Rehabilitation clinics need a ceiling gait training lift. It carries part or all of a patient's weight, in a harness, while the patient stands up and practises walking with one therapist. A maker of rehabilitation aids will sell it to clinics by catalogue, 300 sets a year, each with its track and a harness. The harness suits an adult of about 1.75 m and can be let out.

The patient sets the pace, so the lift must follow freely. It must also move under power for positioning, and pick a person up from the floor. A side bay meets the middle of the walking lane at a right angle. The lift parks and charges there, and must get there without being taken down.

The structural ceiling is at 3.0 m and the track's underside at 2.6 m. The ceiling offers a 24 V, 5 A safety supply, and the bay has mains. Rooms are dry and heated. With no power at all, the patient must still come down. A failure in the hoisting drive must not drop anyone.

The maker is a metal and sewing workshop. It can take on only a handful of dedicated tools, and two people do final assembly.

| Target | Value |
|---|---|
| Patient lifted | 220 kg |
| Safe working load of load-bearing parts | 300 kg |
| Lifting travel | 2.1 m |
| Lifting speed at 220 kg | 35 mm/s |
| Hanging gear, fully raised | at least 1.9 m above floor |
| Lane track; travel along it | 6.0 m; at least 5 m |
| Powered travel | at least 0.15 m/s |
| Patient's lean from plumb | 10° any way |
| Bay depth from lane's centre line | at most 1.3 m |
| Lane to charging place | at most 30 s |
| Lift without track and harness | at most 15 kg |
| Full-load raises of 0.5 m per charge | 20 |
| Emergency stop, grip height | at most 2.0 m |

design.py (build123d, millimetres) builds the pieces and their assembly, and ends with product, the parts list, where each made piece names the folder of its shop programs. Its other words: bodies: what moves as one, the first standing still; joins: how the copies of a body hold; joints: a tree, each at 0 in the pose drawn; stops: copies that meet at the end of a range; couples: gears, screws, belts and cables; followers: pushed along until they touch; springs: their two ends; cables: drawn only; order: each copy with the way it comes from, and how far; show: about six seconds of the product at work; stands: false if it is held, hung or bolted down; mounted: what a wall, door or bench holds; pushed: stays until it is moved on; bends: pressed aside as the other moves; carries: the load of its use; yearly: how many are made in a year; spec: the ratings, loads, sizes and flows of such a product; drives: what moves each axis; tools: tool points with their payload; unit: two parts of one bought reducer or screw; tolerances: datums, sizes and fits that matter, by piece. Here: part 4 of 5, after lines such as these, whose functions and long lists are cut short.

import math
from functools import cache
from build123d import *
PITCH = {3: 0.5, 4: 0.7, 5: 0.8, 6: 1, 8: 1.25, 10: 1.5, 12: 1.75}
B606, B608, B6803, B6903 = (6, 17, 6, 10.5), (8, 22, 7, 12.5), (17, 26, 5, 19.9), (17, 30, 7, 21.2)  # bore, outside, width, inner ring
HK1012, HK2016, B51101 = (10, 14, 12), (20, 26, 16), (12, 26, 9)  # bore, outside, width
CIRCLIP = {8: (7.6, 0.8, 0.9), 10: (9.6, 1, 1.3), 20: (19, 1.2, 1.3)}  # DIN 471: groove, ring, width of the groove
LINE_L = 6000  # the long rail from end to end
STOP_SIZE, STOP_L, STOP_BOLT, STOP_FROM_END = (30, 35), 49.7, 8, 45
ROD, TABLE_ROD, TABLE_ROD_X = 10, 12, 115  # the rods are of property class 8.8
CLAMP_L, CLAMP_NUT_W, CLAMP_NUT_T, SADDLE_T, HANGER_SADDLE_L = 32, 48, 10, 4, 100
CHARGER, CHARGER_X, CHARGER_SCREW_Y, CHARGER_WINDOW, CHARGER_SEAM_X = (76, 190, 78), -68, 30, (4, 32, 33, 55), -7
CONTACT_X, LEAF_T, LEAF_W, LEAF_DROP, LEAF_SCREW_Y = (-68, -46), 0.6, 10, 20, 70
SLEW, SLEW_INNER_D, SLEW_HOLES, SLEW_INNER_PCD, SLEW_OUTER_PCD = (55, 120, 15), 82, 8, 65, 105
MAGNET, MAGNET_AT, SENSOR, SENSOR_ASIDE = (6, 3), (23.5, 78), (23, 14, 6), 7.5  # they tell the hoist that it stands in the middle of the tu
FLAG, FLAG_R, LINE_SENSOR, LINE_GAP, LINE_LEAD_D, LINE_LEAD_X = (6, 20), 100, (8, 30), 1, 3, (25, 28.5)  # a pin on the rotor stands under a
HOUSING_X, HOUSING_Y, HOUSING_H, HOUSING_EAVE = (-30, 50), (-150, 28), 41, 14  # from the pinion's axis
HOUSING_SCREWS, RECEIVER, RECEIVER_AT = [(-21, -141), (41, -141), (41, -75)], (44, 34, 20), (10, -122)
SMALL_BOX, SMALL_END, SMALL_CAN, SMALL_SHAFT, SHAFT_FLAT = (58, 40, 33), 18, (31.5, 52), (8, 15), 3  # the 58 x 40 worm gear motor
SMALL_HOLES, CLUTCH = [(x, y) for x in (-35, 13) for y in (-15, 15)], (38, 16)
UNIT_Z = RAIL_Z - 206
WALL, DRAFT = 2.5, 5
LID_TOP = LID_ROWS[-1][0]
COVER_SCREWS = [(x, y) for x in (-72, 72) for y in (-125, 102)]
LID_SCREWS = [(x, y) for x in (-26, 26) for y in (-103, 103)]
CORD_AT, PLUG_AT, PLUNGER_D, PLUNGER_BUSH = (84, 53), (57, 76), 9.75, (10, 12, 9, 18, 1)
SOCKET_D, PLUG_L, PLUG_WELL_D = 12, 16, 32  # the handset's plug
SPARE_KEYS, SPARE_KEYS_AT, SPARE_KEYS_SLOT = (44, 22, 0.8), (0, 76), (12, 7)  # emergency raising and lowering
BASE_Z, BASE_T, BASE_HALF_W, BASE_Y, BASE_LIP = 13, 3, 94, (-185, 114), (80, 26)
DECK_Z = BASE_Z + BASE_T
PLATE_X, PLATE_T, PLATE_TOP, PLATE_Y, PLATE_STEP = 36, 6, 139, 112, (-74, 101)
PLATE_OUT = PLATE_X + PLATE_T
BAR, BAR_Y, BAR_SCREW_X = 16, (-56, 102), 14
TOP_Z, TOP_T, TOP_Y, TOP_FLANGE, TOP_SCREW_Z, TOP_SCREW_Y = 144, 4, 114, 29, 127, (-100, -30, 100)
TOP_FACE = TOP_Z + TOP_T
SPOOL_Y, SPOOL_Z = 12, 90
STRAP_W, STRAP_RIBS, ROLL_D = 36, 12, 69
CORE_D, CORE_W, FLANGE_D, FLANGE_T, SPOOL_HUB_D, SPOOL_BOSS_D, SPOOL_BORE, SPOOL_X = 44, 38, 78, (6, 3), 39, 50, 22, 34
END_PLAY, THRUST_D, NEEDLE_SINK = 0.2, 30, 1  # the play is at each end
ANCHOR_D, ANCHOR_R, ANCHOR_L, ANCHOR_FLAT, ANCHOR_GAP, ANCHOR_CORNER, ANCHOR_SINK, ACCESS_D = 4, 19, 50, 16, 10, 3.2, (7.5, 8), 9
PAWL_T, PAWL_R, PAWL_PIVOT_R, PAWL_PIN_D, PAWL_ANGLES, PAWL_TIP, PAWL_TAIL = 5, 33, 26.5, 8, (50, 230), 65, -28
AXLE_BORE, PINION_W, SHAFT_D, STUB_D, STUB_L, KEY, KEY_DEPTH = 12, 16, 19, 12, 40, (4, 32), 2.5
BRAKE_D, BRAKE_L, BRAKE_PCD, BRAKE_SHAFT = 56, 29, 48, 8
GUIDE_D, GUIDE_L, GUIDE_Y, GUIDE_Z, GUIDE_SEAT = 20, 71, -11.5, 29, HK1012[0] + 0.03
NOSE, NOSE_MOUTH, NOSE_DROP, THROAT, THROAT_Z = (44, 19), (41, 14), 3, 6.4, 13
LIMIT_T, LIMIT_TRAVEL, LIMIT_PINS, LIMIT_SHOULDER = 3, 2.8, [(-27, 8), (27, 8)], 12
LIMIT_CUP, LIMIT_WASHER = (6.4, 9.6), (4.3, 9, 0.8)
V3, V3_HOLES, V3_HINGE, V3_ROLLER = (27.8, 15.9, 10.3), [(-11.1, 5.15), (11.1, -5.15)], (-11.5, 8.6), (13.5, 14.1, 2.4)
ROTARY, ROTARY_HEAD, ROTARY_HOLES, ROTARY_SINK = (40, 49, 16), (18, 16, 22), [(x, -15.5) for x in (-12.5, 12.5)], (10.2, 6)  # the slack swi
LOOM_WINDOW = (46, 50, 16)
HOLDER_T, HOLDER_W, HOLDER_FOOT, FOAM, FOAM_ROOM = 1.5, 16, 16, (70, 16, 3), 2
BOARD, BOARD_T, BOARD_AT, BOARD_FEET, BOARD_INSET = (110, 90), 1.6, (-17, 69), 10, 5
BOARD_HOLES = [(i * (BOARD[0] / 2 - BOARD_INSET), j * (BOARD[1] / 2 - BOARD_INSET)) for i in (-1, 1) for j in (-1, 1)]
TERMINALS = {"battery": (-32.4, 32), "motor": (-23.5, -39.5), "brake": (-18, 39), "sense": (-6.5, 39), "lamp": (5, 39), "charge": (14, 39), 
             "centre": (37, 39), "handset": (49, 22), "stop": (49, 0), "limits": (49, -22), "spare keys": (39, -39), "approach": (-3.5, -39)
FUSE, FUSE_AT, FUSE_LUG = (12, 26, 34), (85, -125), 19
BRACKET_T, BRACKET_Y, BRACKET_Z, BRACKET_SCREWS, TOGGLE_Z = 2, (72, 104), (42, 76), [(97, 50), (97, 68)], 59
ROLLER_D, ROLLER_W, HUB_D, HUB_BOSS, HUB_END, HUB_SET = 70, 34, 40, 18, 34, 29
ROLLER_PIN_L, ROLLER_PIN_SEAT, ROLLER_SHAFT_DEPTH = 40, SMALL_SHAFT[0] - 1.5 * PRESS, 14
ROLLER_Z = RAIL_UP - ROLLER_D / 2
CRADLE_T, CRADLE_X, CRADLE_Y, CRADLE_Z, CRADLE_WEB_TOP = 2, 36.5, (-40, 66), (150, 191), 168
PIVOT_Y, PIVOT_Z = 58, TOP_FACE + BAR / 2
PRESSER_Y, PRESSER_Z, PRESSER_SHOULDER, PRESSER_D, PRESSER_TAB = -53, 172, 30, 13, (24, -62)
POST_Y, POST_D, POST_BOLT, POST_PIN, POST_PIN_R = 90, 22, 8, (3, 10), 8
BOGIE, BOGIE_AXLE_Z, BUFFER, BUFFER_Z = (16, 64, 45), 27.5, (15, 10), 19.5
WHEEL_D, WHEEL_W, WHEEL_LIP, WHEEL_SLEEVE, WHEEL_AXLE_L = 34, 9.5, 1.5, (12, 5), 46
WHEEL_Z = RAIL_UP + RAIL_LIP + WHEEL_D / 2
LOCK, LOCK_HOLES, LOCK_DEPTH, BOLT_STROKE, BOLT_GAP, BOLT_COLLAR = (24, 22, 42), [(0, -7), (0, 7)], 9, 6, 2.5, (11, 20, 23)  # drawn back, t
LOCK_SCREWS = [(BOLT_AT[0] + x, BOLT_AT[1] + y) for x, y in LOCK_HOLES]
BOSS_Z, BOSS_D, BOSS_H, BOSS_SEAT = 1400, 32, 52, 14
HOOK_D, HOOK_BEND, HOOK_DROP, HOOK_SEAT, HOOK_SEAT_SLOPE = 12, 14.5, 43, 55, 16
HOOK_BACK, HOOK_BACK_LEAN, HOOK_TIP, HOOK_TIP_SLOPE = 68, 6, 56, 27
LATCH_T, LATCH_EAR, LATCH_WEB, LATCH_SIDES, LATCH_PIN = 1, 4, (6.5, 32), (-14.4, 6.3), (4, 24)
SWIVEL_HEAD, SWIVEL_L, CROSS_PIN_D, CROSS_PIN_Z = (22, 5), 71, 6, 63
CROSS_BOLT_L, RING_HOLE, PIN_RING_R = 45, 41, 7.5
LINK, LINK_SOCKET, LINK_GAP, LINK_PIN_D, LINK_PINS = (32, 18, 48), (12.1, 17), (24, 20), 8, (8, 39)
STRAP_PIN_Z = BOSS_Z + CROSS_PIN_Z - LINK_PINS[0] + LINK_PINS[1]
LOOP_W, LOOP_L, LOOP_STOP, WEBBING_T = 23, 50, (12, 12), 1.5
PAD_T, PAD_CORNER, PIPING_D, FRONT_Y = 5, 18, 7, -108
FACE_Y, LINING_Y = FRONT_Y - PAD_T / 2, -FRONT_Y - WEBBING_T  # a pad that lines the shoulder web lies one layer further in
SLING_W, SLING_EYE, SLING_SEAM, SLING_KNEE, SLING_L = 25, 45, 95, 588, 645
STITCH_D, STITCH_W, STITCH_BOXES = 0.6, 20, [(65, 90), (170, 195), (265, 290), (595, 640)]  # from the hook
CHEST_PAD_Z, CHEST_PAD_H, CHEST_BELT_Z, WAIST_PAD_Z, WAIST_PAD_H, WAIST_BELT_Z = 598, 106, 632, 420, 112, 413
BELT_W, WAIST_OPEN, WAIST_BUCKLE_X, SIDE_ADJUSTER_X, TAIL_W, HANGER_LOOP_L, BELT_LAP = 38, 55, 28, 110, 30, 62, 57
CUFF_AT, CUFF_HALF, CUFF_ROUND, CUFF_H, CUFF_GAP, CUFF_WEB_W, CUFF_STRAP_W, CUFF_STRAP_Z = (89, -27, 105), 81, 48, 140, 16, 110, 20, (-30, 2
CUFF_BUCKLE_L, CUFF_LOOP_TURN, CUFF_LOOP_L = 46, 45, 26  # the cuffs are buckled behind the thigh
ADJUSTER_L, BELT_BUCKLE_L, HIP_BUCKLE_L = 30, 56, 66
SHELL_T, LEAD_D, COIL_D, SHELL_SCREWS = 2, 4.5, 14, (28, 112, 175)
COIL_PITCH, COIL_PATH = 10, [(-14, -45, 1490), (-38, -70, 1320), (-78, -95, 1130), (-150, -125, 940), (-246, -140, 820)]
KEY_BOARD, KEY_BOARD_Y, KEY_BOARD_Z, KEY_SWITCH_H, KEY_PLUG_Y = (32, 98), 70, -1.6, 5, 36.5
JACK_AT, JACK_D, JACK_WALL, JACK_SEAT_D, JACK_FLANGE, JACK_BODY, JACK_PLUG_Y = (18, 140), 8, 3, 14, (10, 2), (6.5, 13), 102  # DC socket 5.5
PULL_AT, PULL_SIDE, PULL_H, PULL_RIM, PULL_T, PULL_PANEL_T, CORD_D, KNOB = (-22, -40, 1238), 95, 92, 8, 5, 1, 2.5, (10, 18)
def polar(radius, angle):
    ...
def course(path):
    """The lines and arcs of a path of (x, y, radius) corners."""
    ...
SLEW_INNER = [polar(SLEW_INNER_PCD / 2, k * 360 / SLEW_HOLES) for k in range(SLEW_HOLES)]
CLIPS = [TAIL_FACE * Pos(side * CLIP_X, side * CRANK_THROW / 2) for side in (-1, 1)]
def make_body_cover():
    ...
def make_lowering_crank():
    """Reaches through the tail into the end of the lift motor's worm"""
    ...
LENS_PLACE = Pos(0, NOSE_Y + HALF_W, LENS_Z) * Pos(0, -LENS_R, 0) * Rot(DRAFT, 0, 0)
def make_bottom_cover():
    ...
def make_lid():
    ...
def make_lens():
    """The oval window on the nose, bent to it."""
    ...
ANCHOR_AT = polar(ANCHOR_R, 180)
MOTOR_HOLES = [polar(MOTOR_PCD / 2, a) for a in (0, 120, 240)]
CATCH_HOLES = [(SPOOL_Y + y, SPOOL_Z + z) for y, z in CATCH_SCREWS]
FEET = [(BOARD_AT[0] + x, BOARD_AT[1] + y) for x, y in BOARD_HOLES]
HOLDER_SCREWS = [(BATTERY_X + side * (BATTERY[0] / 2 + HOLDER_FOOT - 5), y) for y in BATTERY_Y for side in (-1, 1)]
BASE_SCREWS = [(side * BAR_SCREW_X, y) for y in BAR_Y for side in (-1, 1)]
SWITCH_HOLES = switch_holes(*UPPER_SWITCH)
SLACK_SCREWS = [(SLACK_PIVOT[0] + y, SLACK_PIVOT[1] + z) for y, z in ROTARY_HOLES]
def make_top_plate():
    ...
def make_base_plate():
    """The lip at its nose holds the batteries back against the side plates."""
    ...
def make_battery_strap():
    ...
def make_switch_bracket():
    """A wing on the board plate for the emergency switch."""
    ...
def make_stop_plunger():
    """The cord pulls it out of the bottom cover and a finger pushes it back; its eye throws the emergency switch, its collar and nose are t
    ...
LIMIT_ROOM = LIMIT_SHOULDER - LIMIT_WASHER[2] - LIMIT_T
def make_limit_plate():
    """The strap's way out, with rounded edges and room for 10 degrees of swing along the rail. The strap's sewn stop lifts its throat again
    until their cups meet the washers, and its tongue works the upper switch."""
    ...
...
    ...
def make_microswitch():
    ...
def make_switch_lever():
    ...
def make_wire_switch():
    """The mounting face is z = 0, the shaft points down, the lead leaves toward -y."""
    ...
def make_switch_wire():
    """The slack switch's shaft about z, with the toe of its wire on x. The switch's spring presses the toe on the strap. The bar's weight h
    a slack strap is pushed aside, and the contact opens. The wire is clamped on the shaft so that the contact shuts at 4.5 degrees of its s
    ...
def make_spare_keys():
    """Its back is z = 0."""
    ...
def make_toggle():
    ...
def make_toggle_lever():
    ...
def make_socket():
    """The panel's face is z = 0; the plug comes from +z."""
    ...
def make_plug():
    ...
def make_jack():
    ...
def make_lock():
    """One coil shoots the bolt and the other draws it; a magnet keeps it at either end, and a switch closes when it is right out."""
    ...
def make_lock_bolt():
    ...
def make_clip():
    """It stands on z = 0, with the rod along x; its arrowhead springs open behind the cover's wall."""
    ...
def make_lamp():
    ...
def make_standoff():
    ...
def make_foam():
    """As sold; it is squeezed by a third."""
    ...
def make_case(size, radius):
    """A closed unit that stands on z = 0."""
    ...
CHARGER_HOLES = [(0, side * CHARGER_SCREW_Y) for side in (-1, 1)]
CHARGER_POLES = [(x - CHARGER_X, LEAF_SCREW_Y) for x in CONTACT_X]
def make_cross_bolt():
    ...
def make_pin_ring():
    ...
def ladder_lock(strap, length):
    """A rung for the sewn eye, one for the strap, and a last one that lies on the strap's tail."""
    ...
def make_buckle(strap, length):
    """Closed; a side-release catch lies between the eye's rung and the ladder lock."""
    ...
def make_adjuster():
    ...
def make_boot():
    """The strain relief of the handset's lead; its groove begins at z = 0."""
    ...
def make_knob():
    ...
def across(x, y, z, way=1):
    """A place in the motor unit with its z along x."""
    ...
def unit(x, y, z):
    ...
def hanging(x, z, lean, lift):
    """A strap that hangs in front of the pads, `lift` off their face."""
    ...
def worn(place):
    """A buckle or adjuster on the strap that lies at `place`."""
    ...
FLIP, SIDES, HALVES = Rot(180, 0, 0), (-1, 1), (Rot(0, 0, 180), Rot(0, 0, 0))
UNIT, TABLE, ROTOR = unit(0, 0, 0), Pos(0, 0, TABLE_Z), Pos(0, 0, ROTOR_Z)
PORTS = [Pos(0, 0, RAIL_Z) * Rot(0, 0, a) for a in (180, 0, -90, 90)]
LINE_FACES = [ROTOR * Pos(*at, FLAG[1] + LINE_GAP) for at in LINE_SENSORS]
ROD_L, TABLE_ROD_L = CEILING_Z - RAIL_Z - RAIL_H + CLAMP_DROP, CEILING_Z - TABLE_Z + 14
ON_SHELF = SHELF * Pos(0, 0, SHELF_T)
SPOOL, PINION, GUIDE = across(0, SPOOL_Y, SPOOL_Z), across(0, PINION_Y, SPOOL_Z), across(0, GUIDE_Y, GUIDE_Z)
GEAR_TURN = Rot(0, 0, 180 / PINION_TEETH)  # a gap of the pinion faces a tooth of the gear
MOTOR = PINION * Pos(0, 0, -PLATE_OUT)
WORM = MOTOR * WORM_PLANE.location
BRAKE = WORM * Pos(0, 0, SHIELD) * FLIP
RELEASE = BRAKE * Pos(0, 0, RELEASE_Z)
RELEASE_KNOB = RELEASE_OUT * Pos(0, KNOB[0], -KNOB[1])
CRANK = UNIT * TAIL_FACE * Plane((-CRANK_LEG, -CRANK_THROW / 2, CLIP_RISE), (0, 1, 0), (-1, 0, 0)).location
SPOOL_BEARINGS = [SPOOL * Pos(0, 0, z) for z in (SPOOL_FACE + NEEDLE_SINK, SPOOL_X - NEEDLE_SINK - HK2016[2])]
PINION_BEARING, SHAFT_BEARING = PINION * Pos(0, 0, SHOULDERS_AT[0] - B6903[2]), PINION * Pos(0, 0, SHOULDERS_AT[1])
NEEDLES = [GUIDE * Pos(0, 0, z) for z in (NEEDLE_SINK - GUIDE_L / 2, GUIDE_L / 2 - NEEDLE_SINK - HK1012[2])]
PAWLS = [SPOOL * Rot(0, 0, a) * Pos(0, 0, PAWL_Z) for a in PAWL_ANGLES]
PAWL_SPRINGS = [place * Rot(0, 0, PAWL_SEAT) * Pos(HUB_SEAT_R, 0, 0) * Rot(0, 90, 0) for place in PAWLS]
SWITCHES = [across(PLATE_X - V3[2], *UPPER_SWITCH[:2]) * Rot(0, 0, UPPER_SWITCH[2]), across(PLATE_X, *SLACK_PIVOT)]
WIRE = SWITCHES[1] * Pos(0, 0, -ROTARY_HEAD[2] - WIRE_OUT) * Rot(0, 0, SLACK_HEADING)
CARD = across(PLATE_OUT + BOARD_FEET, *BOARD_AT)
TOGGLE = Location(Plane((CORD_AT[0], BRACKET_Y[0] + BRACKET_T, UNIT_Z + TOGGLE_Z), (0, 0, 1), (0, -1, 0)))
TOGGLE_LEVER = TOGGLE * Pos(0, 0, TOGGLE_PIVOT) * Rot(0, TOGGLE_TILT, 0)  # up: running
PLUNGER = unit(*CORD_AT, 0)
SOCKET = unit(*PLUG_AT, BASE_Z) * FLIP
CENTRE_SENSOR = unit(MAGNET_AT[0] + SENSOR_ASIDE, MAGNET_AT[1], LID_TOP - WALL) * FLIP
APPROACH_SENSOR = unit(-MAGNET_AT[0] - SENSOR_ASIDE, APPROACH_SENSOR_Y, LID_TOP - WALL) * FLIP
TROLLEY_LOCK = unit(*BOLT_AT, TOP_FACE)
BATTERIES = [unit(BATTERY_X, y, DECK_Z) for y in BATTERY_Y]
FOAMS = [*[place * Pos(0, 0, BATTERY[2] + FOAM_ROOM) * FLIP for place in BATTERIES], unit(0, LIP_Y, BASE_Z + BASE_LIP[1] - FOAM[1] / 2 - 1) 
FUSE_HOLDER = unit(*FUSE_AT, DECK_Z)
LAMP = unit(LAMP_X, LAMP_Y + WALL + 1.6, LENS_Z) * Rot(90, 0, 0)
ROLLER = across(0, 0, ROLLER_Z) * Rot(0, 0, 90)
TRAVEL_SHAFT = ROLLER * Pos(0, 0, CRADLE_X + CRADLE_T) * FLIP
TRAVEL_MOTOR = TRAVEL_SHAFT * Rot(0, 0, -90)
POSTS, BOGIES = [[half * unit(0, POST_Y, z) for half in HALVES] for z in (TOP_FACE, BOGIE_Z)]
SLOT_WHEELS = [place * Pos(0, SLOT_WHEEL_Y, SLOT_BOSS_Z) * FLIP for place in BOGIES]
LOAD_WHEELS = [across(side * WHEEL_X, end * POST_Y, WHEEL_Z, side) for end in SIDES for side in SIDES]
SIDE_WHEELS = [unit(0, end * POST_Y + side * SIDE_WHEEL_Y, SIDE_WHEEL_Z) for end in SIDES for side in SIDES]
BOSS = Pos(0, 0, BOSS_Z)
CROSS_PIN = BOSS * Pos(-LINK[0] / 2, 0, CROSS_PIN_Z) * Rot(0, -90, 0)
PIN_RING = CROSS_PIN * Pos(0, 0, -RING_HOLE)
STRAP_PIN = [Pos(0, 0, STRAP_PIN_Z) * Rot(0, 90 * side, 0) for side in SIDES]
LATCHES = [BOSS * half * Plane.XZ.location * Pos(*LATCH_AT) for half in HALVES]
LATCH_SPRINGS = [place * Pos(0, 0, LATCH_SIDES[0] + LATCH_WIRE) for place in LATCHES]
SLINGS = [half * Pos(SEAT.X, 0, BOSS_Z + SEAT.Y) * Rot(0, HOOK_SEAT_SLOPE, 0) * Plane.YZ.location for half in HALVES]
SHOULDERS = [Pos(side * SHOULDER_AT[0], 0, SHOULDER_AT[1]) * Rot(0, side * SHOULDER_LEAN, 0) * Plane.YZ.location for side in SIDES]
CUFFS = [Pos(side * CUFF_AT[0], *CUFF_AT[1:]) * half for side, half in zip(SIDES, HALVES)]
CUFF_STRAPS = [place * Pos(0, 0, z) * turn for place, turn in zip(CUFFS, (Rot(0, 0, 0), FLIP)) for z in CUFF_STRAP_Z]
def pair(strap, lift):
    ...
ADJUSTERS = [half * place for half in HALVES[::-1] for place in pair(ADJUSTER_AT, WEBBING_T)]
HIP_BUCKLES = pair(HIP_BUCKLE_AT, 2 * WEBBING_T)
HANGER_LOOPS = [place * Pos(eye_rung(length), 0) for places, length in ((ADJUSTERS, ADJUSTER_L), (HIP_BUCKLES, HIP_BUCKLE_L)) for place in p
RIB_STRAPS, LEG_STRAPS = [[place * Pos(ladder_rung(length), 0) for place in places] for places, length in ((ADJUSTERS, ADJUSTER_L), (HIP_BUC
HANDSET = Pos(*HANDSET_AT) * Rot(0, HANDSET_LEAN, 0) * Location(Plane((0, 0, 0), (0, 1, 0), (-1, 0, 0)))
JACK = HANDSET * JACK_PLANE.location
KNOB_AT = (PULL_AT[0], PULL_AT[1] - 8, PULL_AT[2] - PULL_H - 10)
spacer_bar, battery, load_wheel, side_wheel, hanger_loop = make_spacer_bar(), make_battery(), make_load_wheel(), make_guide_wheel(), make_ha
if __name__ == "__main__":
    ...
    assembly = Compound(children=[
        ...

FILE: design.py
        SPOOL * Pos(*ANCHOR_AT, SPOOL_X - ANCHOR_SINK[1]) * make_screw("ISO4762", ANCHOR_D, ANCHOR_L),  # Anchor bolt-1
        SPOOL * make_strap_roll(),  # Lifting strap-1
        *[place * Pos(0, 0, -PAWL_T / 2) * make_pawl() for place in PAWLS],  # Pawl
        *[SPOOL * Pos(*at, WEB_FACE) * make_pawl_pin() for at in PAWL_PIVOTS],  # Pawl pin
        *[place * make_pawl_spring() for place in PAWL_SPRINGS],  # Pawl spring
        SPOOL * Pos(0, 0, -PLATE_X) * make_catch_ring(),  # Catch ring-1
        *[across(-PLATE_OUT, *at, -1) * make_screw("ISO10642", 5, 12) for at in CATCH_HOLES],  # Catch bolt
        *[place * make_ring(HK2016[1] - 2, *HK2016[1:]) for place in SPOOL_BEARINGS],  # Spool needle cup
        *[place * make_ring(HK2016[0], HK2016[1] - 2.1, HK2016[2]) for place in SPOOL_BEARINGS],  # Spool needle cage
        SPOOL * make_spool_axle(),  # Spool axle-1
        *[across(s * PLATE_X, SPOOL_Y, SPOOL_Z, -s) * make_axle_ring() for s in SIDES],  # Axle ring
        *[across(s * (PLATE_OUT + END_PLAY), SPOOL_Y, SPOOL_Z, s) * Rot(0, 0, 90) * make_circlip(20) for s in SIDES],  # Spool circlip
        PINION * GEAR_TURN * make_pinion_shaft(),  # Pinion shaft-1
        PINION * GEAR_TURN * Pos(STUB_D / 2 - KEY_DEPTH, 0, KEY_Z) * make_key(),  # Pinion key-1
        PINION_BEARING * make_inner_ring(B6903),  # Pinion bearing inner ring-1
        PINION_BEARING * make_outer_ring(B6903),  # Pinion bearing outer ring-1
        SHAFT_BEARING * make_inner_ring(B6803),  # Shaft bearing inner ring-1
        SHAFT_BEARING * make_outer_ring(B6803),  # Shaft bearing outer ring-1
        MOTOR * make_lift_motor(),  # Lift motor-1
        MOTOR * GEAR_TURN * make_worm_wheel(),  # Lift worm wheel-1
        WORM * make_armature(),  # Lift armature-1
        *[MOTOR * Pos(*at, PLATE_T) * make_screw("ISO10642", 6, 16) for at in MOTOR_HOLES],  # Motor screw
        BRAKE * make_brake(),  # Brake-1
        BRAKE * make_brake_disc(),  # Brake disc-1
        RELEASE * make_brake_lever(),  # Brake lever-1
        *[BRAKE * Pos(*at, BRAKE_L) * make_screw("ISO4762", 3, 35) for at in BRAKE_HOLES],  # Brake screw
        GUIDE * make_guide_roller(),  # Guide roller-1
        GUIDE * make_guide_axle(),  # Guide axle-1
        *[place * make_ring(HK1012[1] - 1, *HK1012[1:]) for place in NEEDLES],  # Needle cup
        *[place * make_ring(HK1012[0], HK1012[1] - 1.1, HK1012[2]) for place in NEEDLES],  # Needle cage
        *[across(s * (PLATE_OUT + END_PLAY), GUIDE_Y, GUIDE_Z, s) * Rot(0, 0, 90) * make_circlip(10) for s in SIDES],  # Guide circlip
        SWITCHES[0] * make_microswitch(),  # Limit switch-1
        SWITCHES[0] * make_switch_lever(),  # Switch lever-1
        SWITCHES[1] * make_wire_switch(),  # Wire switch-1
        WIRE * make_switch_wire(),  # Switch wire-1
        across(PLATE_OUT, *LOOM_WINDOW[:2]) * make_flanged(12.7, LOOM_WINDOW[2], PLATE_T, 18.5, 1.5),  # Loom bush-1
        *[across(PLATE_OUT, *at) * make_screw("ISO4762", 3, 20) for at in SWITCH_HOLES],  # Switch screw
        *[across(PLATE_X - V3[2], *at, -1) * make_nut(3) for at in SWITCH_HOLES],  # Limit nut
        *[across(PLATE_X - ROTARY[2] + ROTARY_SINK[1], *at, -1) * make_screw("ISO4762", 5, 16) for at in SLACK_SCREWS],  # Wire switch screw
        unit(0, 0, BASE_Z) * make_base_plate(),  # Base plate-1
        *[unit(*at, DECK_Z) * make_flanged(4, 5.4, 0.9, 7.9, 2) for at in COVER_SCREWS],  # Cover nut
        *[unit(*at, BASE_Z) * FLIP * make_flanged(4, 5.4, 0.9, 7.9, 2) for at in HOLDER_SCREWS],  # Strap nut
        *[unit(*at, BASE_Z) * FLIP * make_screw("ISO7380", 4, 10) for at in BASE_SCREWS],  # Base screw
        unit(0, 0, DECK_Z) * make_limit_plate(),  # Limit plate-1
        *[unit(*at, DECK_Z + LIMIT_T) * make_limit_spring() for at in LIMIT_PINS],  # Limit spring
        *[unit(*at, DECK_Z + LIMIT_T + LIMIT_ROOM) * make_ring(*LIMIT_WASHER) for at in LIMIT_PINS],  # Limit washer
        *[unit(*at, DECK_Z) * make_shoulder_screw(4, LIMIT_SHOULDER, 3, 5, 7, 3) for at in LIMIT_PINS],  # Limit screw
        *[place * battery for place in BATTERIES],  # Battery
        *[place * make_battery_strap() for place in BATTERIES],  # Battery strap
        *[place * make_foam() for place in FOAMS],  # Battery pad
        *[unit(*at, DECK_Z + HOLDER_T) * make_screw("ISO7380", 4, 8) for at in HOLDER_SCREWS],  # Strap screw
        FUSE_HOLDER * make_fuse_holder(),  # Fuse holder-1
        FUSE_HOLDER * Pos(0, FUSE_LUG, 2) * make_screw("ISO7045", 3, 6),  # Fuse screw-1
        *[across(PLATE_OUT, *at) * make_standoff() for at in FEET],  # Board foot
        CARD * make_control_board(),  # Control board-1
        *[CARD * Pos(*at, BOARD_T) * make_screw("ISO7045", 3, 6) for at in BOARD_HOLES],  # Board screw
        unit(PLATE_OUT, 0, 0) * make_switch_bracket(),  # Switch bracket-1
        *[across(PLATE_OUT + BRACKET_T, *at) * make_screw("ISO7380", 4, 8) for at in BRACKET_SCREWS],  # Bracket screw
        TOGGLE * make_toggle(),  # Emergency switch-1
        TOGGLE_LEVER * make_toggle_lever(),  # Emergency lever-1
        TOGGLE * Pos(0, 0, BRACKET_T) * make_nut(12, 14, 2.5),  # Switch nut-1
        PLUNGER * make_stop_plunger(),  # Stop plunger-1
        unit(*CORD_AT, DECK_Z) * make_flanged(*PLUNGER_BUSH),  # Plunger bush-1
        SOCKET * make_socket(),  # Handset socket-1
        unit(*PLUG_AT, DECK_Z) * make_nut(SOCKET_D, 14, 2),  # Socket nut-1
        SOCKET * make_plug(),  # Handset plug-1
        unit(0, 0, TOP_Z) * make_top_plate(),  # Top plate-1
        *[across(s * (PLATE_OUT + TOP_T), y, TOP_SCREW_Z, s) * make_screw("ISO7380", 6, 10) for s in SIDES for y in TOP_SCREW_Y],  # Top screw
        *[unit(s * BAR_SCREW_X, PIVOT_Y, TOP_Z) * FLIP * make_screw("ISO7380", 4, 16) for s in SIDES],  # Pivot bar screw
        UNIT * make_cradle(),  # Cradle-1
        UNIT * make_cradle_cheek(),  # Cradle cheek-1
        *[across(s * PLATE_X, PIVOT_Y, PIVOT_Z, s) * make_shoulder_screw(6, 3, 5, 9, 10, 3) for s in SIDES],  # Pivot screw
        unit(0, PRESSER_Y, TOP_FACE) * make_cradle_spring(),  # Cradle spring-1
        unit(0, PRESSER_Y, TOP_FACE) * make_shoulder_screw(6, PRESSER_SHOULDER, 5, 9, 10, 4.5),  # Spring screw-1
        unit(0, PRESSER_Y, TOP_Z) * FLIP * make_nut(5),  # Spring nut-1
        across(-CRADLE_X, 0, ROLLER_Z) * make_flanged(8.05, 10, 4, 15, 1),  # Roller bush-1
        ROLLER * make_roller_hub(),  # Roller hub-1
        ROLLER * make_roller_tyre(),  # Roller tyre-1
        ROLLER * Pos(0, 0, -PLATE_OUT) * make_pin(SMALL_SHAFT[0], ROLLER_PIN_L),  # Roller pin-1
        ROLLER * Pos(SHAFT_FLAT + 6, 0, HUB_SET) * Rot(0, 90, 0) * make_stud(4, 6, True),  # Roller set screw-1
        TRAVEL_MOTOR * make_travel_motor(),  # Travel motor-1
        TRAVEL_SHAFT * make_small_shaft(),  # Travel motor shaft-1
        *[across(CRADLE_X, *at, -1) * make_screw("ISO7380", 4, 6) for at in DRIVE_SCREWS],  # Travel motor screw
        *[place * make_post() for place in POSTS],  # Post
        *[place * Pos(0, POST_PIN_R, z) * make_ring(1.8, *POST_PIN) for place in POSTS for z in (POST_PIN_DEPTH - POST_PIN[1], POST_L - POST_PIN_DEPTH)],  # Post pin
        *[unit(0, s * POST_Y, TOP_Z) * FLIP * make_screw("ISO4762", POST_BOLT, 70) for s in SIDES],  # Post bolt
        *[place * make_bogie() for place in BOGIES],  # Bogie
        *[place * Pos(0, BOGIE[1] / 2, BUFFER_Z) * Rot(-90, 0, 0) * make_buffer() for place in BOGIES],  # Buffer
        *[across(0, s * POST_Y, WHEEL_Z) * make_wheel_axle() for s in SIDES],  # Wheel axle
        *[place * Pos(0, 0, -WHEEL_SLEEVE[1]) * make_ring(8.2, *WHEEL_SLEEVE) for place in LOAD_WHEELS + SIDE_WHEELS],  # Wheel sleeve
        *[place * make_inner_ring(B608) for place in LOAD_WHEELS + SIDE_WHEELS],  # Wheel bearing inner ring
        *[place * make_outer_ring(B608) for place in LOAD_WHEELS + SIDE_WHEELS],  # Wheel bearing outer ring
        *[place * load_wheel for place in LOAD_WHEELS],  # Load wheel
        *[place * Pos(0, 0, B608[2]) * make_circlip(8) for place in LOAD_WHEELS],  # Wheel circlip
        *[place * side_wheel for place in SIDE_WHEELS],  # Guide wheel
        *[place * Pos(0, 0, B608[2] / 2) * make_o_ring() for place in SIDE_WHEELS],  # Guide tyre
        *[place * Pos(0, 0, B608[2]) * make_screw("DIN7984", 8, 25) for place in SIDE_WHEELS],  # Guide screw
        *[place * make_inner_ring(B606) for place in SLOT_WHEELS],  # Slot bearing inner ring
        *[place * make_outer_ring(B606) for place in SLOT_WHEELS],  # Slot bearing outer ring
        *[place * Pos(0, 0, B606[2]) * make_screw("ISO7380", B606[0], 16) for place in SLOT_WHEELS],  # Slot screw
        UNIT * make_lid(),  # Lid-1
        CENTRE_SENSOR * make_case(SENSOR, 0.5),  # Centre sensor-1
        APPROACH_SENSOR * make_case(SENSOR, 0.5),  # Approach sensor-1
        TROLLEY_LOCK * make_lock(),  # Trolley lock-1
        TROLLEY_LOCK * make_lock_bolt(),  # Lock bolt-1
        *[unit(*at, TOP_Z) * FLIP * make_screw("ISO7380", 4, 10) for at in LOCK_SCREWS],  # Lock screw
        *[unit(*at, TOP_FACE + WALL) * make_screw("ISO7380", 4, 8) for at in LID_SCREWS],  # Lid screw
        *[unit(x, 0, LID_TOP) * make_screw("ISO4762", 5, 10) for x in CONTACT_X],  # Charging stud
        *[unit(x, 0, LID_TOP - WALL) * FLIP * make_nut(5) for x in CONTACT_X],  # Stud nut
        UNIT * make_body_cover(),  # Body cover-1
        *[UNIT * place * make_clip() for place in CLIPS],  # Crank clip
        CRANK * make_lowering_crank(),  # Lowering crank-1
        RELEASE_KNOB * make_knob(),  # Release knob-1
        UNIT * make_bottom_cover(),  # Bottom cover-1
        *[unit(*at, BASE_Z - WALL) * FLIP * make_screw("ISO7380", 4, 8) for at in COVER_SCREWS],  # Cover screw
        UNIT * LENS_PLACE * make_lens(),  # Lens-1
        unit(*SPARE_KEYS_AT, 0) * make_spare_keys(),  # Emergency keys-1
        LAMP * make_lamp(),  # Lamp-1
        Pos(0, 0, STRAP_PIN_Z) * make_strap_loop(),  # Strap loop-1
        BOSS * Pos(0, 0, CROSS_PIN_Z - LINK_PINS[0]) * make_connector(),  # Connector-1
        STRAP_PIN[1] * make_strap_pin(),  # Strap pin-1
        *[place * Pos(0, 0, LINK[0] / 2) * Rot(0, 0, 90) * make_circlip(LINK_PIN_D) for place in STRAP_PIN],  # Strap circlip
        CROSS_PIN * make_cross_bolt(),  # Cross bolt-1
        CROSS_PIN * Pos(0, 0, -LINK[0]) * FLIP * make_nut(CROSS_PIN_D),  # Cross nut-1
        PIN_RING * Pos(-PIN_RING_R, 0, 0) * make_pin_ring(),  # Safety ring-1
        BOSS * make_swivel_pin(),  # Swivel pin-1
        BOSS * Pos(0, 0, BOSS_SEAT - B51101[2]) * make_race(B51101[0], B51101[1] - 0.2, B51101[2] / 2, B51101[0]),  # Swivel shaft washer-1
        BOSS * Pos(0, 0, BOSS_SEAT - B51101[2] / 2) * make_race(B51101[0] + 1, B51101[1], B51101[2] / 2, B51101[1]),  # Swivel housing washer-1
        BOSS * make_boss(),  # Boss-1
        *[BOSS * half * make_arm() for half in HALVES],  # Arm
        *[BOSS * half * make_hook() for half in HALVES],  # Hook
        *[place * make_latch() for place in LATCHES],  # Latch
        *[place * make_latch_spring() for place in LATCH_SPRINGS],  # Latch spring
        *[place * Pos(0, 0, (sum(LATCH_SIDES) - LATCH_PIN[1]) / 2) * make_ring(LATCH_PIN[0] - 1.6, *LATCH_PIN) for place in LATCHES],  # Latch pin
        *[place * make_suspension_strap() for place in SLINGS],  # Suspension strap
        *[place * make_shoulder_web() for place in SHOULDERS],  # Shoulder web
        *[place * make_shoulder_pad() for place in SHOULDERS],  # Shoulder pad
        Pos(0, 0, CHEST_PAD_Z) * make_chest_pad(),  # Chest pad-1
        Pos(0, 0, CHEST_BELT_Z) * make_chest_belt(),  # Chest belt-1
        Pos(0, 0, WAIST_PAD_Z) * make_waist_pad(),  # Waist pad-1
        Pos(0, 0, WAIST_BELT_Z) * make_waist_belt(),  # Waist belt-1
        *[place * hanger_loop for place in HANGER_LOOPS],  # Hanger loop
        *[worn(place) * make_adjuster() for place in ADJUSTERS],  # Adjuster
        *[place * make_left_rib_strap() for place in RIB_STRAPS[::2]],  # Left rib strap
        *[place * make_right_rib_strap() for place in RIB_STRAPS[1::2]],  # Right rib strap
        *[worn(hanging(x, z, -90, 0)) * make_buckle(BELT_W, BELT_BUCKLE_L) for x, z in ((0, CHEST_BELT_Z), (WAIST_BUCKLE_X, WAIST_BELT_Z))],  # Belt buckle
        *[worn(place) * ladder_lock(BELT_W, ADJUSTER_L) for place in pair((SIDE_ADJUSTER_X, CHEST_BELT_Z, 90), 0)],  # Side adjuster
        Pos(0, 0, CHEST_BELT_Z) * make_chest_strap(),  # Chest strap-1
        Pos(0, 0, CHEST_BELT_Z) * make_short_strap(),  # Short strap-1
        *[worn(place) * make_buckle(TAIL_W, HIP_BUCKLE_L) for place in HIP_BUCKLES],  # Hip buckle
        LEG_STRAPS[0] * make_left_leg_strap(),  # Left leg strap-1
        LEG_STRAPS[1] * make_right_leg_strap(),  # Right leg strap-1
        *[place * make_cuff_web() for place in CUFFS],  # Cuff web
        *[place * make_thigh_cuff() for place in CUFFS],  # Thigh cuff
        *[place * make_cuff_strap() for place in CUFF_STRAPS],  # Cuff strap
        *[place * make_cuff_loop() for place in CUFF_STRAPS],  # Cuff loop
        *[worn(place * Pos(0, CUFF_STRAP_Y) * Rot(0, 180, 0)) * make_buckle(CUFF_STRAP_W, CUFF_BUCKLE_L) for place in CUFF_STRAPS],  # Cuff buckle
        HANDSET * make_handset_front(),  # Handset front-1
        HANDSET * make_handset_back(),  # Handset back-1
        HANDSET * make_handset_hook(),  # Handset hook-1
        HANDSET * make_keypad(),  # Keypad-1
        HANDSET * Pos(0, KEY_BOARD_Y, KEY_BOARD_Z) * make_key_board(),  # Key board-1
        *[HANDSET * Pos(0, y, -3.5) * FLIP * make_screw("TAPPING", 2.9, 9.5) for y in SHELL_SCREWS],  # Handset screw
        HANDSET * Rot(-90, 0, 0) * make_boot(),  # Lead sleeve-1
        JACK * make_jack(),  # Charging socket-1
        JACK * Pos(0, 0, -JACK_WALL) * FLIP * make_nut(JACK_D, height=4),  # Jack nut-1
        Pos(*PULL_AT) * make_emergency_pull(),  # Emergency pull-1
        Pos(*PULL_AT) * Pos(0, PULL_T / 2 + PULL_PANEL_T) * make_pull_panel(),  # Pull panel-1
        Pos(*KNOB_AT) * make_knob(),  # Cord knob-1
    ])


# ---------------------------------------------------------------- Product
def n(name, *numbers):
    """Copies of a piece by their numbers; the first one if none is given."""
    return [f"{name}-{k}" for k in numbers or (1,)]


def upto(name, count):
    return n(name, *range(1, count + 1))


def ones(*names):
    return [f"{name}-1" for name in names]


def spot(place, *point):
    return [round(v, 3) for v in (place * Pos(*point)).position]


def way(place, *direction):
    return [round(v, 5) for v in (place * Pos(*direction)).position - place.position]


def made(material, finish, *names, **more):
    return {name: {"folder": name.lower().replace(" ", "_"), "material": material, "finish": finish, **more} for name in names}


def standard(size, *names, **more):
    return {name: {"bought": size, **more} for name in names}


def sold(title, material, finish, grams, *names, **more):
    return standard(title, *names, material=material, finish=finish, grams=grams, **more)


def thread(d, start, end, male=False, pitch=None):
    return {"male": male, "d": d, "pitch": pitch or PITCH[d], "from": list(start), "to": list(end)}


def hinge(name, on, place, **more):
    return {"name": name, "type": "hinge", "on": on, "moves": name, "at": spot(place), "axis": way(place, 0, 0, 1), **more}


def put(copies, side=None, travel=60):
    return {"put": copies, "from": list(side), "travel": travel} if side else {"put": copies}


def each(copies, sides, travel=60):
    return [put([copy], side, travel) for copy, side in zip(copies, sides)]


def group(name, *steps):
    return {"group": name, "steps": list(steps)}


def laid(copies, how="threaded"):
    return [{"put": [copy], "in_place": how} for copy in copies]


def rings(name, k):
    return n(f"{name} inner ring", k) + n(f"{name} outer ring", k)


def cable(d, finish, *runs):
    """Each run is a body and its points."""
    points = [(run[0], Vector(p)) for run in runs for p in run[1:]]
    ways = [(b[1] - a[1]).normalized() for a, b in zip(points, points[1:])]
    return {"d": d, "finish": finish, "through": [[body, [round(v, 2) for v in p], [round(v, 3) for v in (a + b).normalized()]]
                                                  for (body, p), a, b in zip(points, [ways[0], *ways], [*ways, ways[-1]])]}


def inside(*points):
    return [spot(UNIT, *p) for p in points]


def plug(name, dx=0, dy=0):
    """The last stretch of a lead, square to the control board and onto its plug."""
    return [spot(CARD, TERMINALS[name][0] + dx, TERMINALS[name][1] + dy, BOARD_T + z) for z in (20, 0)]

def tab(battery, pole):
    """The first stretch of a lead from a battery's minus (0) or plus (1)."""
    return [spot(BATTERIES[battery] * Pos(*BATTERY_TABS[pole]), x) for x in (0, 4)]


def lead(d, finish, *points):
    """A cable inside the motor unit."""
    return cable(d, finish, ("travel", *points))


def switch_lead(k, start, *points):
    """From a limit switch through the window of the board plate."""
    y, z = (a + b for a, b in zip(LOOM_WINDOW, polar(3, 180 * k - 90)))
    return lead(3, BLACK, spot(SWITCHES[k], *start), *inside(*points, (PLATE_X - 2, y, z), (PLATE_OUT + 14, y, z)), *plug("limits", 0, 5 * k - 2.5))


def strap_rib(k):
    across_strap, d = k / (STRAP_RIBS - 1) - 0.5, STRAP_W / STRAP_RIBS
    x, roll, guide = across_strap * (STRAP_W - d), (ROLL_D + d) / 2, (GUIDE_D + d) / 2
    centres = Vector(GUIDE_Y - SPOOL_Y, GUIDE_Z - SPOOL_Z)
    run = math.degrees(math.atan2(centres.Y, centres.X) + math.asin((roll + guide) / centres.length))
    down, slant = [0, 0, -1], [0, *polar(1, run)]
    return {"d": d, "finish": "black fabric", "through": [
        ["travel", spot(SPOOL, *polar(roll, run - 90), x), slant], ["travel", spot(GUIDE, *polar(guide, run + 90), x), slant],
        ["travel", spot(GUIDE, guide, 0, x), down], ["travel", spot(UNIT, x, 0, THROAT_Z), down],
        ["lift", [across_strap * (LOOP_W - d), 0, STRAP_PIN_Z + LOOP_L], down]]}


def coiled(path):
    """The turns of the handset's coiled lead, four points to a turn."""
    line, radius = Edge.make_spline([Vector(p) for p in path]), (COIL_D - LEAD_D) / 2
    steps = 4 * round(line.length / COIL_PITCH)
    return [spot(Plane(line @ (k / steps), (line % (k / steps)).cross(Vector(BACK)), line % (k / steps)).location, *polar(radius, 90 * k)) for k in range(steps + 1)]


def binding(place, path, width):
    """The yellow piping round a pad."""
    line, out = Wire(course(path)), PIPING_D / 2
    corner = PAD_CORNER / line.length
    steps = round(line.length / 25)
    edge = [(line @ (corner + (1 - 2 * corner) * k / steps), width / 2 + out) for k in range(steps + 1)]
    ends = [[(line @ t + (line % t) * (way * (r - PAD_CORNER)), width / 2 - PAD_CORNER + z) for r, z in (polar(PAD_CORNER + out, a) for a in (45, 0))] for t, way in ((0, -1), (1, 1))]
    top = [*reversed(ends[0]), *edge, *ends[1]]
    points = [spot(place, p.X, p.Y, side * z) for side in (1, -1) for p, z in top[::side]]
    return cable(PIPING_D, "#e8c03a fabric", ("harness", *points, points[0]))


def box_stitch(place, top, foot):
    """Two bars and a cross of thread on the front of a suspension strap."""
    out = lambda down: WEBBING_T - FACE_Y * min(max((down - SLING_SEAM) / (SLING_KNEE - SLING_SEAM), 0), 1)
    a, b, c, d = [spot(place, -way(place, 1, 0, 0)[1] * (out(down) + STITCH_D / 2), -down, side * STITCH_W / 2) for down in (top, foot) for side in SIDES]
    return [cable(STITCH_D, "#7d66a8 fabric", ("harness", *run)) for run in ((a, b), (c, d), (a, d), (b, c))]


def line_lead(k, *points):
    """From a line sensor over the ceiling plate, and along the shelf to the turntable's controller."""
    x, z = LINE_LEAD_X[1 - k], LINE_LEAD_D / 2 + 0.3
    return cable(LINE_LEAD_D, GREY, ("track", *[spot(LINE_FACES[k], 0, 0, LINE_SENSOR[1] + up) for up in (0, 4)], *[spot(TABLE, *p) for p in points],
                                     *[spot(ON_SHELF, x, y, z) for y in (HOUSING_Y[1] + 20, HOUSING_Y[1], RECEIVER_AT[1] + RECEIVER[1] / 2)]))


LEFT, RIGHT, FRONT, BACK, ABOVE, BELOW = (-1, 0, 0), (1, 0, 0), (0, -1, 0), (0, 1, 0), (0, 0, 1), (0, 0, -1)
OUTWARD = [way(port, 1, 0, 0) for port in PORTS]
TRAVEL = LINE_L / 2 - STOP_FROM_END - STOP_SIZE[0] / 2 - POST_Y - BOGIE[1] / 2 - 2 * BUFFER[1]
HEADROOM = UNIT_Z + THROAT_Z - STRAP_PIN_Z - LOOP_L - 1
PAY_OUT = math.radians(ROLL_D / 2)  # mm of strap for a degree of the spool
PAWL_SWING = 10.8  # until its back lies on the tooth behind the notch
LATCH_HEEL = Vector(LATCH_T - LATCH_BACK, -LATCH_WEB[0])  # it meets the hook's tip when the latch is wide open
LATCH_SWING = math.floor(10 * (LATCH_HEEL.get_angle(Vector(*polar(1, -HOOK_TIP_SLOPE))) - math.degrees(math.asin(HOOK_D / 2 / LATCH_HEEL.length)))) / 10
CRADLE_SWING = round(math.degrees((CRADLE_Z[0] - TOP_FACE) / (PIVOT_Y - CRADLE_Y[0])), 2)
SMALL_THREADS = [thread(4, (*at, 0), (*at, -6)) for at in SMALL_HOLES]
LIFT_MOTOR = "self-locking worm gearbox motor 24 V, 78:1, 68 rpm idle, 44 rpm and 13 A at 20 N m, 10% duty, 56 N m stalled, with Hall sensor and thermal switch"
TRAVEL_GEARMOTOR = "worm gear motor 24 V, 62:1, 60 rpm, 1 N m at 2 A, 2.5 N m at 3.5 A, with 6 W electromagnetic clutch"
TABLE_GEARMOTOR = "turntable gear motor with self-locking worm, 24 V, 10 rpm, 3.5 N m, 2 A"
SLEW_NAME, BRAKE_NAME = "slewing ring with crossed rollers, bore 55, outside 120, 15 high, 29.5 kN", "spring-applied holding brake 1.35 N m, 24 V, bore 8, 56 x 29, with hand release"
SWITCH_NAME, TOGGLE_NAME = "snap-action limit switch with roller arm, 5 A", "toggle switch M12, on-off-(on), DPDT, 10 A 250 V"
LOCK_NAME = "bistable solenoid shotbolt 24 V 12 W, two coils, bolt 8, stroke 6, 8 N, side load 1 kN, with end switch"
WIRE_SWITCH_NAME = "enclosed rotary limit switch 40 x 16 with wire arm and lead, 5 A, spring return, operates at 0.22 N m, releases at 0.056 N m, differential 3 degrees"
SPOOL_NEEDLES, SLOT_BEARING = "drawn cup needle bearing, bore 20, outside 26, 16 long, static 20 kN", "sealed miniature ball bearing, bore 6, outside 17, 6 wide, static 850 N"
AL, SHEET_AL, STEEL, S355, GEAR_STEEL = "aluminium 6061-T6", "aluminium 5052-H32", "mild steel S235", "structural steel S355", "case-hardening steel 16MnCr5"
RED, BLACK, GREY = "red rubber", "black rubber", "grey rubber"
BAR_PAINT, LAVENDER, PAD_COLOUR = "#7f8fdc paint", "#b9a2e2 fabric", "#a57cd9 fabric"

PIECES = {
    **made("aluminium 6063-T6", "white paint", "Main rail", "Spur rail", "Dead end rail", "Turning rail"),
    **made(STEEL, "white paint", "Ceiling plate", "Charger plate", "Drive shelf"),
    **made("aluminium A356", "white paint", "Skirt panel"),
    **made(STEEL, "zinc steel", "Clamp nut", threads=[thread(ROD, (0, 0, 0), (0, 0, CLAMP_NUT_T))]),
    **made(STEEL, "zinc steel", "Saddle", "Cradle", "Cradle cheek", "Battery strap"),
    **made(STEEL, "blackened steel", "Hanger saddle"),
    **made(S355, "zinc steel", "Top plate", "Roof strip", "Side brace", "Lowering crank"),
    **made(S355, BAR_PAINT, "Boss", "Arm", "Hook"),
    **made(AL, "aluminium", "End stop", "Rotor gear", "Guard", "Board plate", "Motor plate", "Spacer bar", "Spool", "Roller hub", "Post", "Bogie"),
    **made(SHEET_AL, "aluminium", "Base plate", "Switch bracket"),
    **made(GEAR_STEEL, "blackened steel", "Spool gear", "Pinion shaft"),
    **made("wear steel 450 HB", "blackened steel", "Pawl", "Catch ring"),
    **made("free-cutting steel 11SMnPb30", "blackened steel", "Guide roller"),
    **made("hardened shaft steel", "ground steel", "Spool axle", "Guide axle", "Wheel axle", "Strap pin"),
    **made("alloy steel 42CrMo4", "blackened steel", "Pawl pin", "Table pinion"),
    **made("stainless steel 304", "stainless steel", "Connector", "Swivel pin", "Latch"),
    **made("stainless spring steel 301", "stainless steel", "Latch spring", flexible=True),
    **made("phosphor bronze", "phosphor bronze", "Dock leaf", flexible=True),
    **made("spring steel", "steel", "Pawl spring", "Limit spring", "Cradle spring"),
    **made("acetal (POM)", "white plastic", "Load wheel", "Guide wheel", "Axle ring"),
    **made("rubber NR", "black rubber", "Roller tyre"),
    **made("ABS V0", "white plastic", "Body cover"),
    **made("ABS V0", "#9aa1ae plastic", "Bottom cover"),
    **made("ABS V0", "#6d7280 plastic", "Lid"),
    **made("PA12", "white plastic", "Drive housing", "Handset front", "Handset back"),
    **made("PA12", "#9a9a88 plastic", "Handset hook"),
    **made("PA12", "black plastic", "Limit plate"),
    **made("PA12", "#d0202e plastic", "Stop plunger"),
    **made("silicone", "grey rubber", "Keypad"),
    **made("PC", "#56449e plastic", "Lens"),
    **made("ABS", "#d0202e plastic", "Emergency pull"),
    **made("ABS", "white plastic", "Pull panel"),
    **made("FR4", "green", "Control board", "Key board"),
    **made("fabric", LAVENDER, "Suspension strap"),
    **made("fabric", "black fabric", "Chest belt", "Waist belt", "Short strap", "Chest strap", "Hanger loop", "Left rib strap", "Right rib strap", "Left leg strap", "Right leg strap"),
    **made("fabric", "#0d5a38 fabric", "Cuff strap", "Cuff loop"),
    **made("fabric", PAD_COLOUR, "Shoulder web", "Cuff web", "Shoulder pad", "Chest pad", "Waist pad", "Thigh cuff"),
    **standard(f"ROD M{TABLE_ROD}x{TABLE_ROD_L}", "Table rod"), **standard(f"ROD M{ROD}x{ROD_L}", "Hanger rod"),
    **standard("ISO4032 M12", "Table nut"), **standard("ISO4032 M10", "Hanger nut"), **standard("ISO7040 M8", "Stop nut"),
    **standard("ISO7380 M10x25", "Tie bolt"), **standard("ISO4762 M8x70", "Stop bolt", "Post bolt"), **standard("ISO4762 M6x65", "Guard screw"),
    **standard("ISO7380 M6x10", "Top screw"), **standard("ISO7380 M6x16", "Slot screw"), **standard("ISO10642 M5x12", "Catch bolt"), **standard("ISO4762 M4x50", "Anchor bolt"),
    **standard("ISO10642 M6x16", "Motor screw"), **standard("ISO10642 M5x16", "Rail screw"), **standard("ISO10642 M5x20", "Rotor screw"), **standard("ISO4762 M5x16", "Table bearing screw", "Wire switch screw"),
    **standard("ISO10642 M5x30", "Long rail screw"), **standard("ISO7380 M5x16", "Spacer screw"), **standard("ISO4032 M5", "Spring nut"),
    **standard("ISO4762 M5x10", "Charging stud", finish="brass"), **standard("ISO4032 M5", "Stud nut", finish="brass"),
    **standard("ISO10642 M4x25", "Table motor screw"), **standard("ISO10642 M4x8", "Gear screw"), **standard("ISO7380 M4x16", "Pivot bar screw"),
    **standard("ISO7380 M4x12", "Charger screw"), **standard("ISO7380 M4x10", "Base screw", "Lock screw"), **standard("ISO4762 M4x10", "Skirt screw"),
    **standard("ISO7380 M4x8", "Bracket screw", "Lid screw", "Cover screw", "Strap screw"), **standard("ISO7380 M4x6", "Travel motor screw"),
    **standard("ISO4026 M4x5", "Pinion set screw"), **standard("ISO4026 M4x6", "Roller set screw"), **standard("CLINCH M4", "Cover nut", "Strap nut"),
    **standard("ISO4762 M3x35", "Brake screw"), **standard("ISO4762 M3x20", "Switch screw"), **standard("ISO4032 M3", "Limit nut"),
    **standard("ISO7045 M3x6", "Leaf screw", "Board screw", "Fuse screw"),
    **standard("TAPPING 2.9x9.5", "Housing screw", "Handset screw"),
    **standard("ISO7089 M4", "Limit washer"), **standard("ISO2338 8x40", "Roller pin"), **standard("ISO2338 10x20", "Stop pin"), **standard("ISO2338 6x20", "Flag pin"),
    **standard("MAGNET 6x3", "Centre magnet", "Approach magnet"), **standard("JACK 5.5x2.1", "Charging socket"), **standard("ISO4035 M8x1", "Sensor nut", "Jack nut"),
    **standard("BEARING 608", "Wheel bearing inner ring", "Wheel bearing outer ring"),
    **standard("BEARING 6803", "Shaft bearing inner ring", "Shaft bearing outer ring"),
    **standard("BEARING 6903", "Pinion bearing inner ring", "Pinion bearing outer ring"),
    **sold(SPOOL_NEEDLES, "bearing steel 100Cr6", "steel", 10.5, "Spool needle cup"), **sold(SPOOL_NEEDLES, "bearing steel 100Cr6", "steel", 8.5, "Spool needle cage"),
    **sold(SLOT_BEARING, "bearing steel 100Cr6", "steel", 2.1, "Slot bearing inner ring"), **sold(SLOT_BEARING, "bearing steel 100Cr6", "steel", 3.9, "Slot bearing outer ring"),
    **standard("ORING 28x3", "Guide tyre"), **standard("LED 5", "Lamp"),
    **sold("low-head socket screw DIN 7984 M8 x 25, 8.8", "steel", "blackened steel", 12.5, "Guide screw", threads=[thread(8, (0, 0, -3), (0, 0, -25), True)]),
    **sold("slotted spring pin ISO 8752 4 x 24", "stainless spring steel 301", "stainless steel", 1.5, "Latch pin"),
    **sold("slotted spring pin ISO 8752 3 x 10", "spring steel", "blackened steel", 0.35, "Post pin"),
    **sold("parallel key DIN 6885 A 4 x 4 x 32", "steel C45", "steel", 3.9, "Pinion key"),
    **{name: {"bought": f"shaft circlip DIN 471 {d} x {CIRCLIP[d][1]}", "material": "spring steel", "finish": "blackened steel", "grams": round(d * d / 300, 2), "flexible": True}
       for name, d in (("Spool circlip", 20), ("Guide circlip", 10), ("Wheel circlip", 8), ("Strap circlip", 8))},
    **sold("stripper bolt, shoulder 4, 12 long, thread M3", "steel", "blackened steel", 2, "Limit screw", threads=[thread(3, (0, 0, 0), (0, 0, -5), True)]),
    **sold("low-head shoulder screw 6 x 3, M5, 12.9", "steel", "blackened steel", 3.6, "Pivot screw", threads=[thread(5, (0, 0, 0), (0, 0, -9), True)]),
    **sold("shoulder screw 6 x 30, M5, ISO 7379, 12.9", "steel", "blackened steel", 10, "Spring screw", threads=[thread(5, (0, 0, 0), (0, 0, -9), True)]),
    **sold("male-female hexagon standoff M3 x 10 + 6", "brass", "brass", 2, "Board foot", threads=[thread(3, (0, 0, 0), (0, 0, -6), True), thread(3, (0, 0, 10), (0, 0, 3))]),
    **sold("spacer sleeve 4.3 x 8 x 12", "steel", "blackened steel", 3.4, "Shelf leg"),
    **sold("spacer sleeve 6.3 x 12 x 50", "steel", "blackened steel", 32, "Guard sleeve"),
    **sold("spacer sleeve 8.2 x 12 x 5", "steel", "zinc steel", 2.4, "Wheel sleeve"),
    **sold("flanged plain bush 16 x 18 x 6, plastic", "acetal (POM)", "grey plastic", 0.8, "Pinion bush"),
    **sold("flanged plain bush 8 x 10 x 4, plastic", "acetal (POM)", "grey plastic", 0.4, "Roller bush"),
    **sold("flanged plain bush 10 x 12 x 10, plastic", "acetal (POM)", "grey plastic", 0.7, "Plunger bush"),
    **sold("self-adhesive foam strip 70 x 16 x 3", "foam", "black foam", 0.5, "Battery pad"),
    **sold("rubber foot with stud 15 x 10, M4 x 10", "rubber", "black rubber", 4, "Buffer", "Stop buffer", threads=[thread(4, (0, 0, 0), (0, 0, -10), True)]),
    **sold("needle roller bush, bore 10, outside 14, 12 long", "bearing steel 100Cr6", "steel", 2.4, "Needle cup", "Needle cage"),
    **sold("axial ball bearing, bore 12, outside 26, 9 high, static 15 kN", "bearing steel 100Cr6", "steel", 11, "Swivel shaft washer", "Swivel housing washer"),
    **sold("button head bolt M6 x 45, 10.9, drilled for a safety ring", "steel", "zinc steel", 11, "Cross bolt", threads=[thread(6, (0, 0, -24), (0, 0, -CROSS_BOLT_L), True)]),
    **standard("ISO4032 M6", "Cross nut"), **sold("split wire ring 16", "spring steel", "nickel", 0.19, "Safety ring"),
    **sold(SLEW_NAME, "bearing steel", "ground steel", 631, "Table bearing outer ring"),
    **sold(SLEW_NAME, "bearing steel", "ground steel", 369, "Table bearing inner ring", threads=[thread(5, (*at, 0), (*at, SLEW[2])) for at in SLEW_INNER]),
    **sold(TABLE_GEARMOTOR, "zinc alloy", "zinc alloy", 390, "Table motor", threads=SMALL_THREADS), **sold(TABLE_GEARMOTOR, "steel", "steel", 19, "Table motor shaft"),
    **sold(TRAVEL_GEARMOTOR, "zinc alloy", "zinc alloy", 480, "Travel motor", threads=SMALL_THREADS), **sold(TRAVEL_GEARMOTOR, "steel", "steel", 19, "Travel motor shaft"),
    **sold(LIFT_MOTOR, "zinc alloy and steel", "blackened steel", 1050, "Lift motor", threads=[
        *[thread(6, (*at, 0), (*at, -13)) for at in MOTOR_HOLES],
        *[thread(3, *[spot(WORM_PLANE.location, *at, SHIELD + z) for z in (0, 8)]) for at in BRAKE_HOLES]]),
    **sold(LIFT_MOTOR, "bronze", "bronze", 150, "Lift worm wheel"), **sold(LIFT_MOTOR, "steel and copper", "copper", 500, "Lift armature"),
    **sold(BRAKE_NAME, STEEL, "zinc steel", 305, "Brake"), **sold(BRAKE_NAME, "steel", "black linings", 25, "Brake disc"), **sold(BRAKE_NAME, STEEL, "zinc steel", 25, "Brake lever"),
    **sold(LOCK_NAME, "steel and copper", "zinc steel", 110, "Trolley lock", threads=[thread(4, (*at, 0), (*at, LOCK_DEPTH)) for at in LOCK_HOLES]),
    **sold(LOCK_NAME, "stainless steel 430", "stainless steel", 18, "Lock bolt"),
    **sold("inductive proximity switch M8 x 1 x 30, 24 V, range 2, with lead and plug", "brass", "nickel", 8, "Line sensor", threads=[thread(8, (0, 0, 0), (0, 0, LINE_SENSOR[1]), True, 1)]),
    **sold("sealed lead battery 12 V 2.9 Ah, 79 x 56 x 100", "ABS and lead", "dark grey plastic", 1150, "Battery"),
    **sold("in-line blade fuse holder with 25 A fuse, 32 V", "PVC", "black plastic", 14, "Fuse holder"),
    **sold(SWITCH_NAME, "pbt", "black plastic", 6.1, "Limit switch"), **sold(SWITCH_NAME, "stainless steel 304", "stainless steel", 0.8, "Switch lever"),
    **sold(WIRE_SWITCH_NAME, "zinc alloy", "zinc alloy", 110, "Wire switch"), **sold(WIRE_SWITCH_NAME, "stainless steel 304", "stainless steel", 17, "Switch wire"),
    **sold("self-adhesive membrane keypad, 2 keys, 44 x 22, with lead and plug", "PET", "#9aa1ae plastic", 2, "Emergency keys"),
    **sold(TOGGLE_NAME, "thermoset plastic", "black plastic", 25, "Emergency switch", threads=[thread(12, (0, 0, 0), (0, 0, 12), True, 1)]),
    **sold(TOGGLE_NAME, "brass", "chrome", 2.6, "Emergency lever"),
    **sold("panel nut M12 x 1, 2.5 high", "brass", "nickel", 1.2, "Switch nut", threads=[thread(12, (0, 0, 0), (0, 0, 2.5), pitch=1)]),
    **sold("panel nut M12 x 1, 2 high", "brass", "nickel", 1, "Socket nut", threads=[thread(12, (0, 0, 0), (0, 0, 2), pitch=1)]),
    **sold("keyed push-pull panel socket, 8 pins, 2 A, for a 12 hole", "brass", "nickel", 6, "Handset socket", threads=[thread(12, (0, 0, 0), (0, 0, -12), True, 1)]),
    **sold("keyed push-pull cable plug, 8 contacts, 2 A", "PA6", "grey plastic", 4, "Handset plug"),
    **sold("sealed charger for lead batteries, 29.7 V 0.6 A, double insulated, with fuse", "ABS V0", "white plastic", 600, "Charger", threads=[
        *[thread(4, (*at, CHARGER[2]), (*at, CHARGER[2] - 9)) for at in CHARGER_HOLES], *[thread(3, (*at, 0), (*at, 8)) for at in CHARGER_POLES]]),
    **sold("two-way radio motor controller 24 V 5 A, reversing, with soft start, current cut-off, two sensor inputs and fuse", "ABS V0", "black plastic", 35, "Table receiver"),
    **sold("self-adhesive reed switch 23 x 14 x 6, 100 V 0.5 A, with lead and plug", "ABS", "black plastic", 3, "Centre sensor", "Approach sensor"),
    **sold("woven polyester lifting tape 36 x 1, 2.6 m, 15 kN, with sewn loops", "fabric", "black fabric", 90, "Lifting strap"),
    **sold("sewn end loop of the polyester lifting tape", "fabric", "black fabric", 10, "Strap loop"),
    **sold("quick-release safety buckle with ladder lock for 38 mm webbing, 7 kN", "steel", "blackened steel", 105, "Belt buckle"),
    **sold("quick-release safety buckle with ladder lock for 30 mm webbing, 9 kN", "steel", "blackened steel", 113, "Hip buckle"),
    **sold("quick-release safety buckle with ladder lock for 20 mm webbing, 5 kN", "steel", "blackened steel", 46, "Cuff buckle"),
    **sold("ladder lock for 30 mm webbing, 5 kN", "steel", "blackened steel", 22, "Adjuster"),
    **sold("ladder lock for 38 mm webbing, 5 kN", "steel", "blackened steel", 26, "Side adjuster"),
    **sold("push-in snap clip for 6 mm rod, for a 4.8 hole", "PA6", "white plastic", 0.4, "Crank clip"),
    **sold("push-in cable bush, bore 12.7, for a 16 hole", "PA6", "black plastic", 0.8, "Loom bush"),
    **sold("push-in strain relief bush for 5 mm cable, for an 8 hole", "PA6", "black plastic", 0.3, "Supply bush"),
    **sold("strain relief sleeve for 4.5 mm cable", "rubber", "grey rubber", 0.5, "Lead sleeve"),
    **sold("cord end knob 10 x 18", "PP", "#8d8399 plastic", 1, "Cord knob"), **sold("cord end knob 10 x 18", "PP", "#d0202e plastic", 1, "Release knob"),
}

FITTINGS = upto("Belt buckle", 2) + upto("Side adjuster", 2) + upto("Adjuster", 4) + upto("Hip buckle", 2) + upto("Cuff buckle", 4)
HARNESS = (upto("Suspension strap", 2) + upto("Shoulder web", 2) + upto("Shoulder pad", 2) + ones("Chest pad", "Belt buckle") + upto("Side adjuster", 2) + ones("Chest belt", "Chest strap", "Short strap")
           + upto("Adjuster", 4) + upto("Hanger loop", 4) + upto("Left rib strap", 2) + upto("Right rib strap", 2) + n("Belt buckle", 2) + ones("Waist belt", "Waist pad")
           + upto("Hip buckle", 2) + n("Hanger loop", 5, 6) + ones("Left leg strap", "Right leg strap") + upto("Cuff buckle", 4) + n("Cuff strap", 2, 4) + upto("Cuff web", 2) + n("Cuff strap", 1, 3)
           + upto("Cuff loop", 4) + upto("Thigh cuff", 2))
BODIES = {
    "track": ones("Ceiling plate"),
    "turntable": ones("Table bearing inner ring", "Rotor gear", "Turning rail", "Roof strip", "Stop pin", "Flag pin", "Centre magnet") + upto("Rotor screw", 6) + upto("Rail screw", 4) + upto("Long rail screw", 2)
    + upto("Approach magnet", 2) + upto("Guard", 2) + upto("Guard sleeve", 6) + upto("Guard screw", 6),
    "table pinion": ones("Table pinion", "Pinion set screw", "Table motor shaft"),
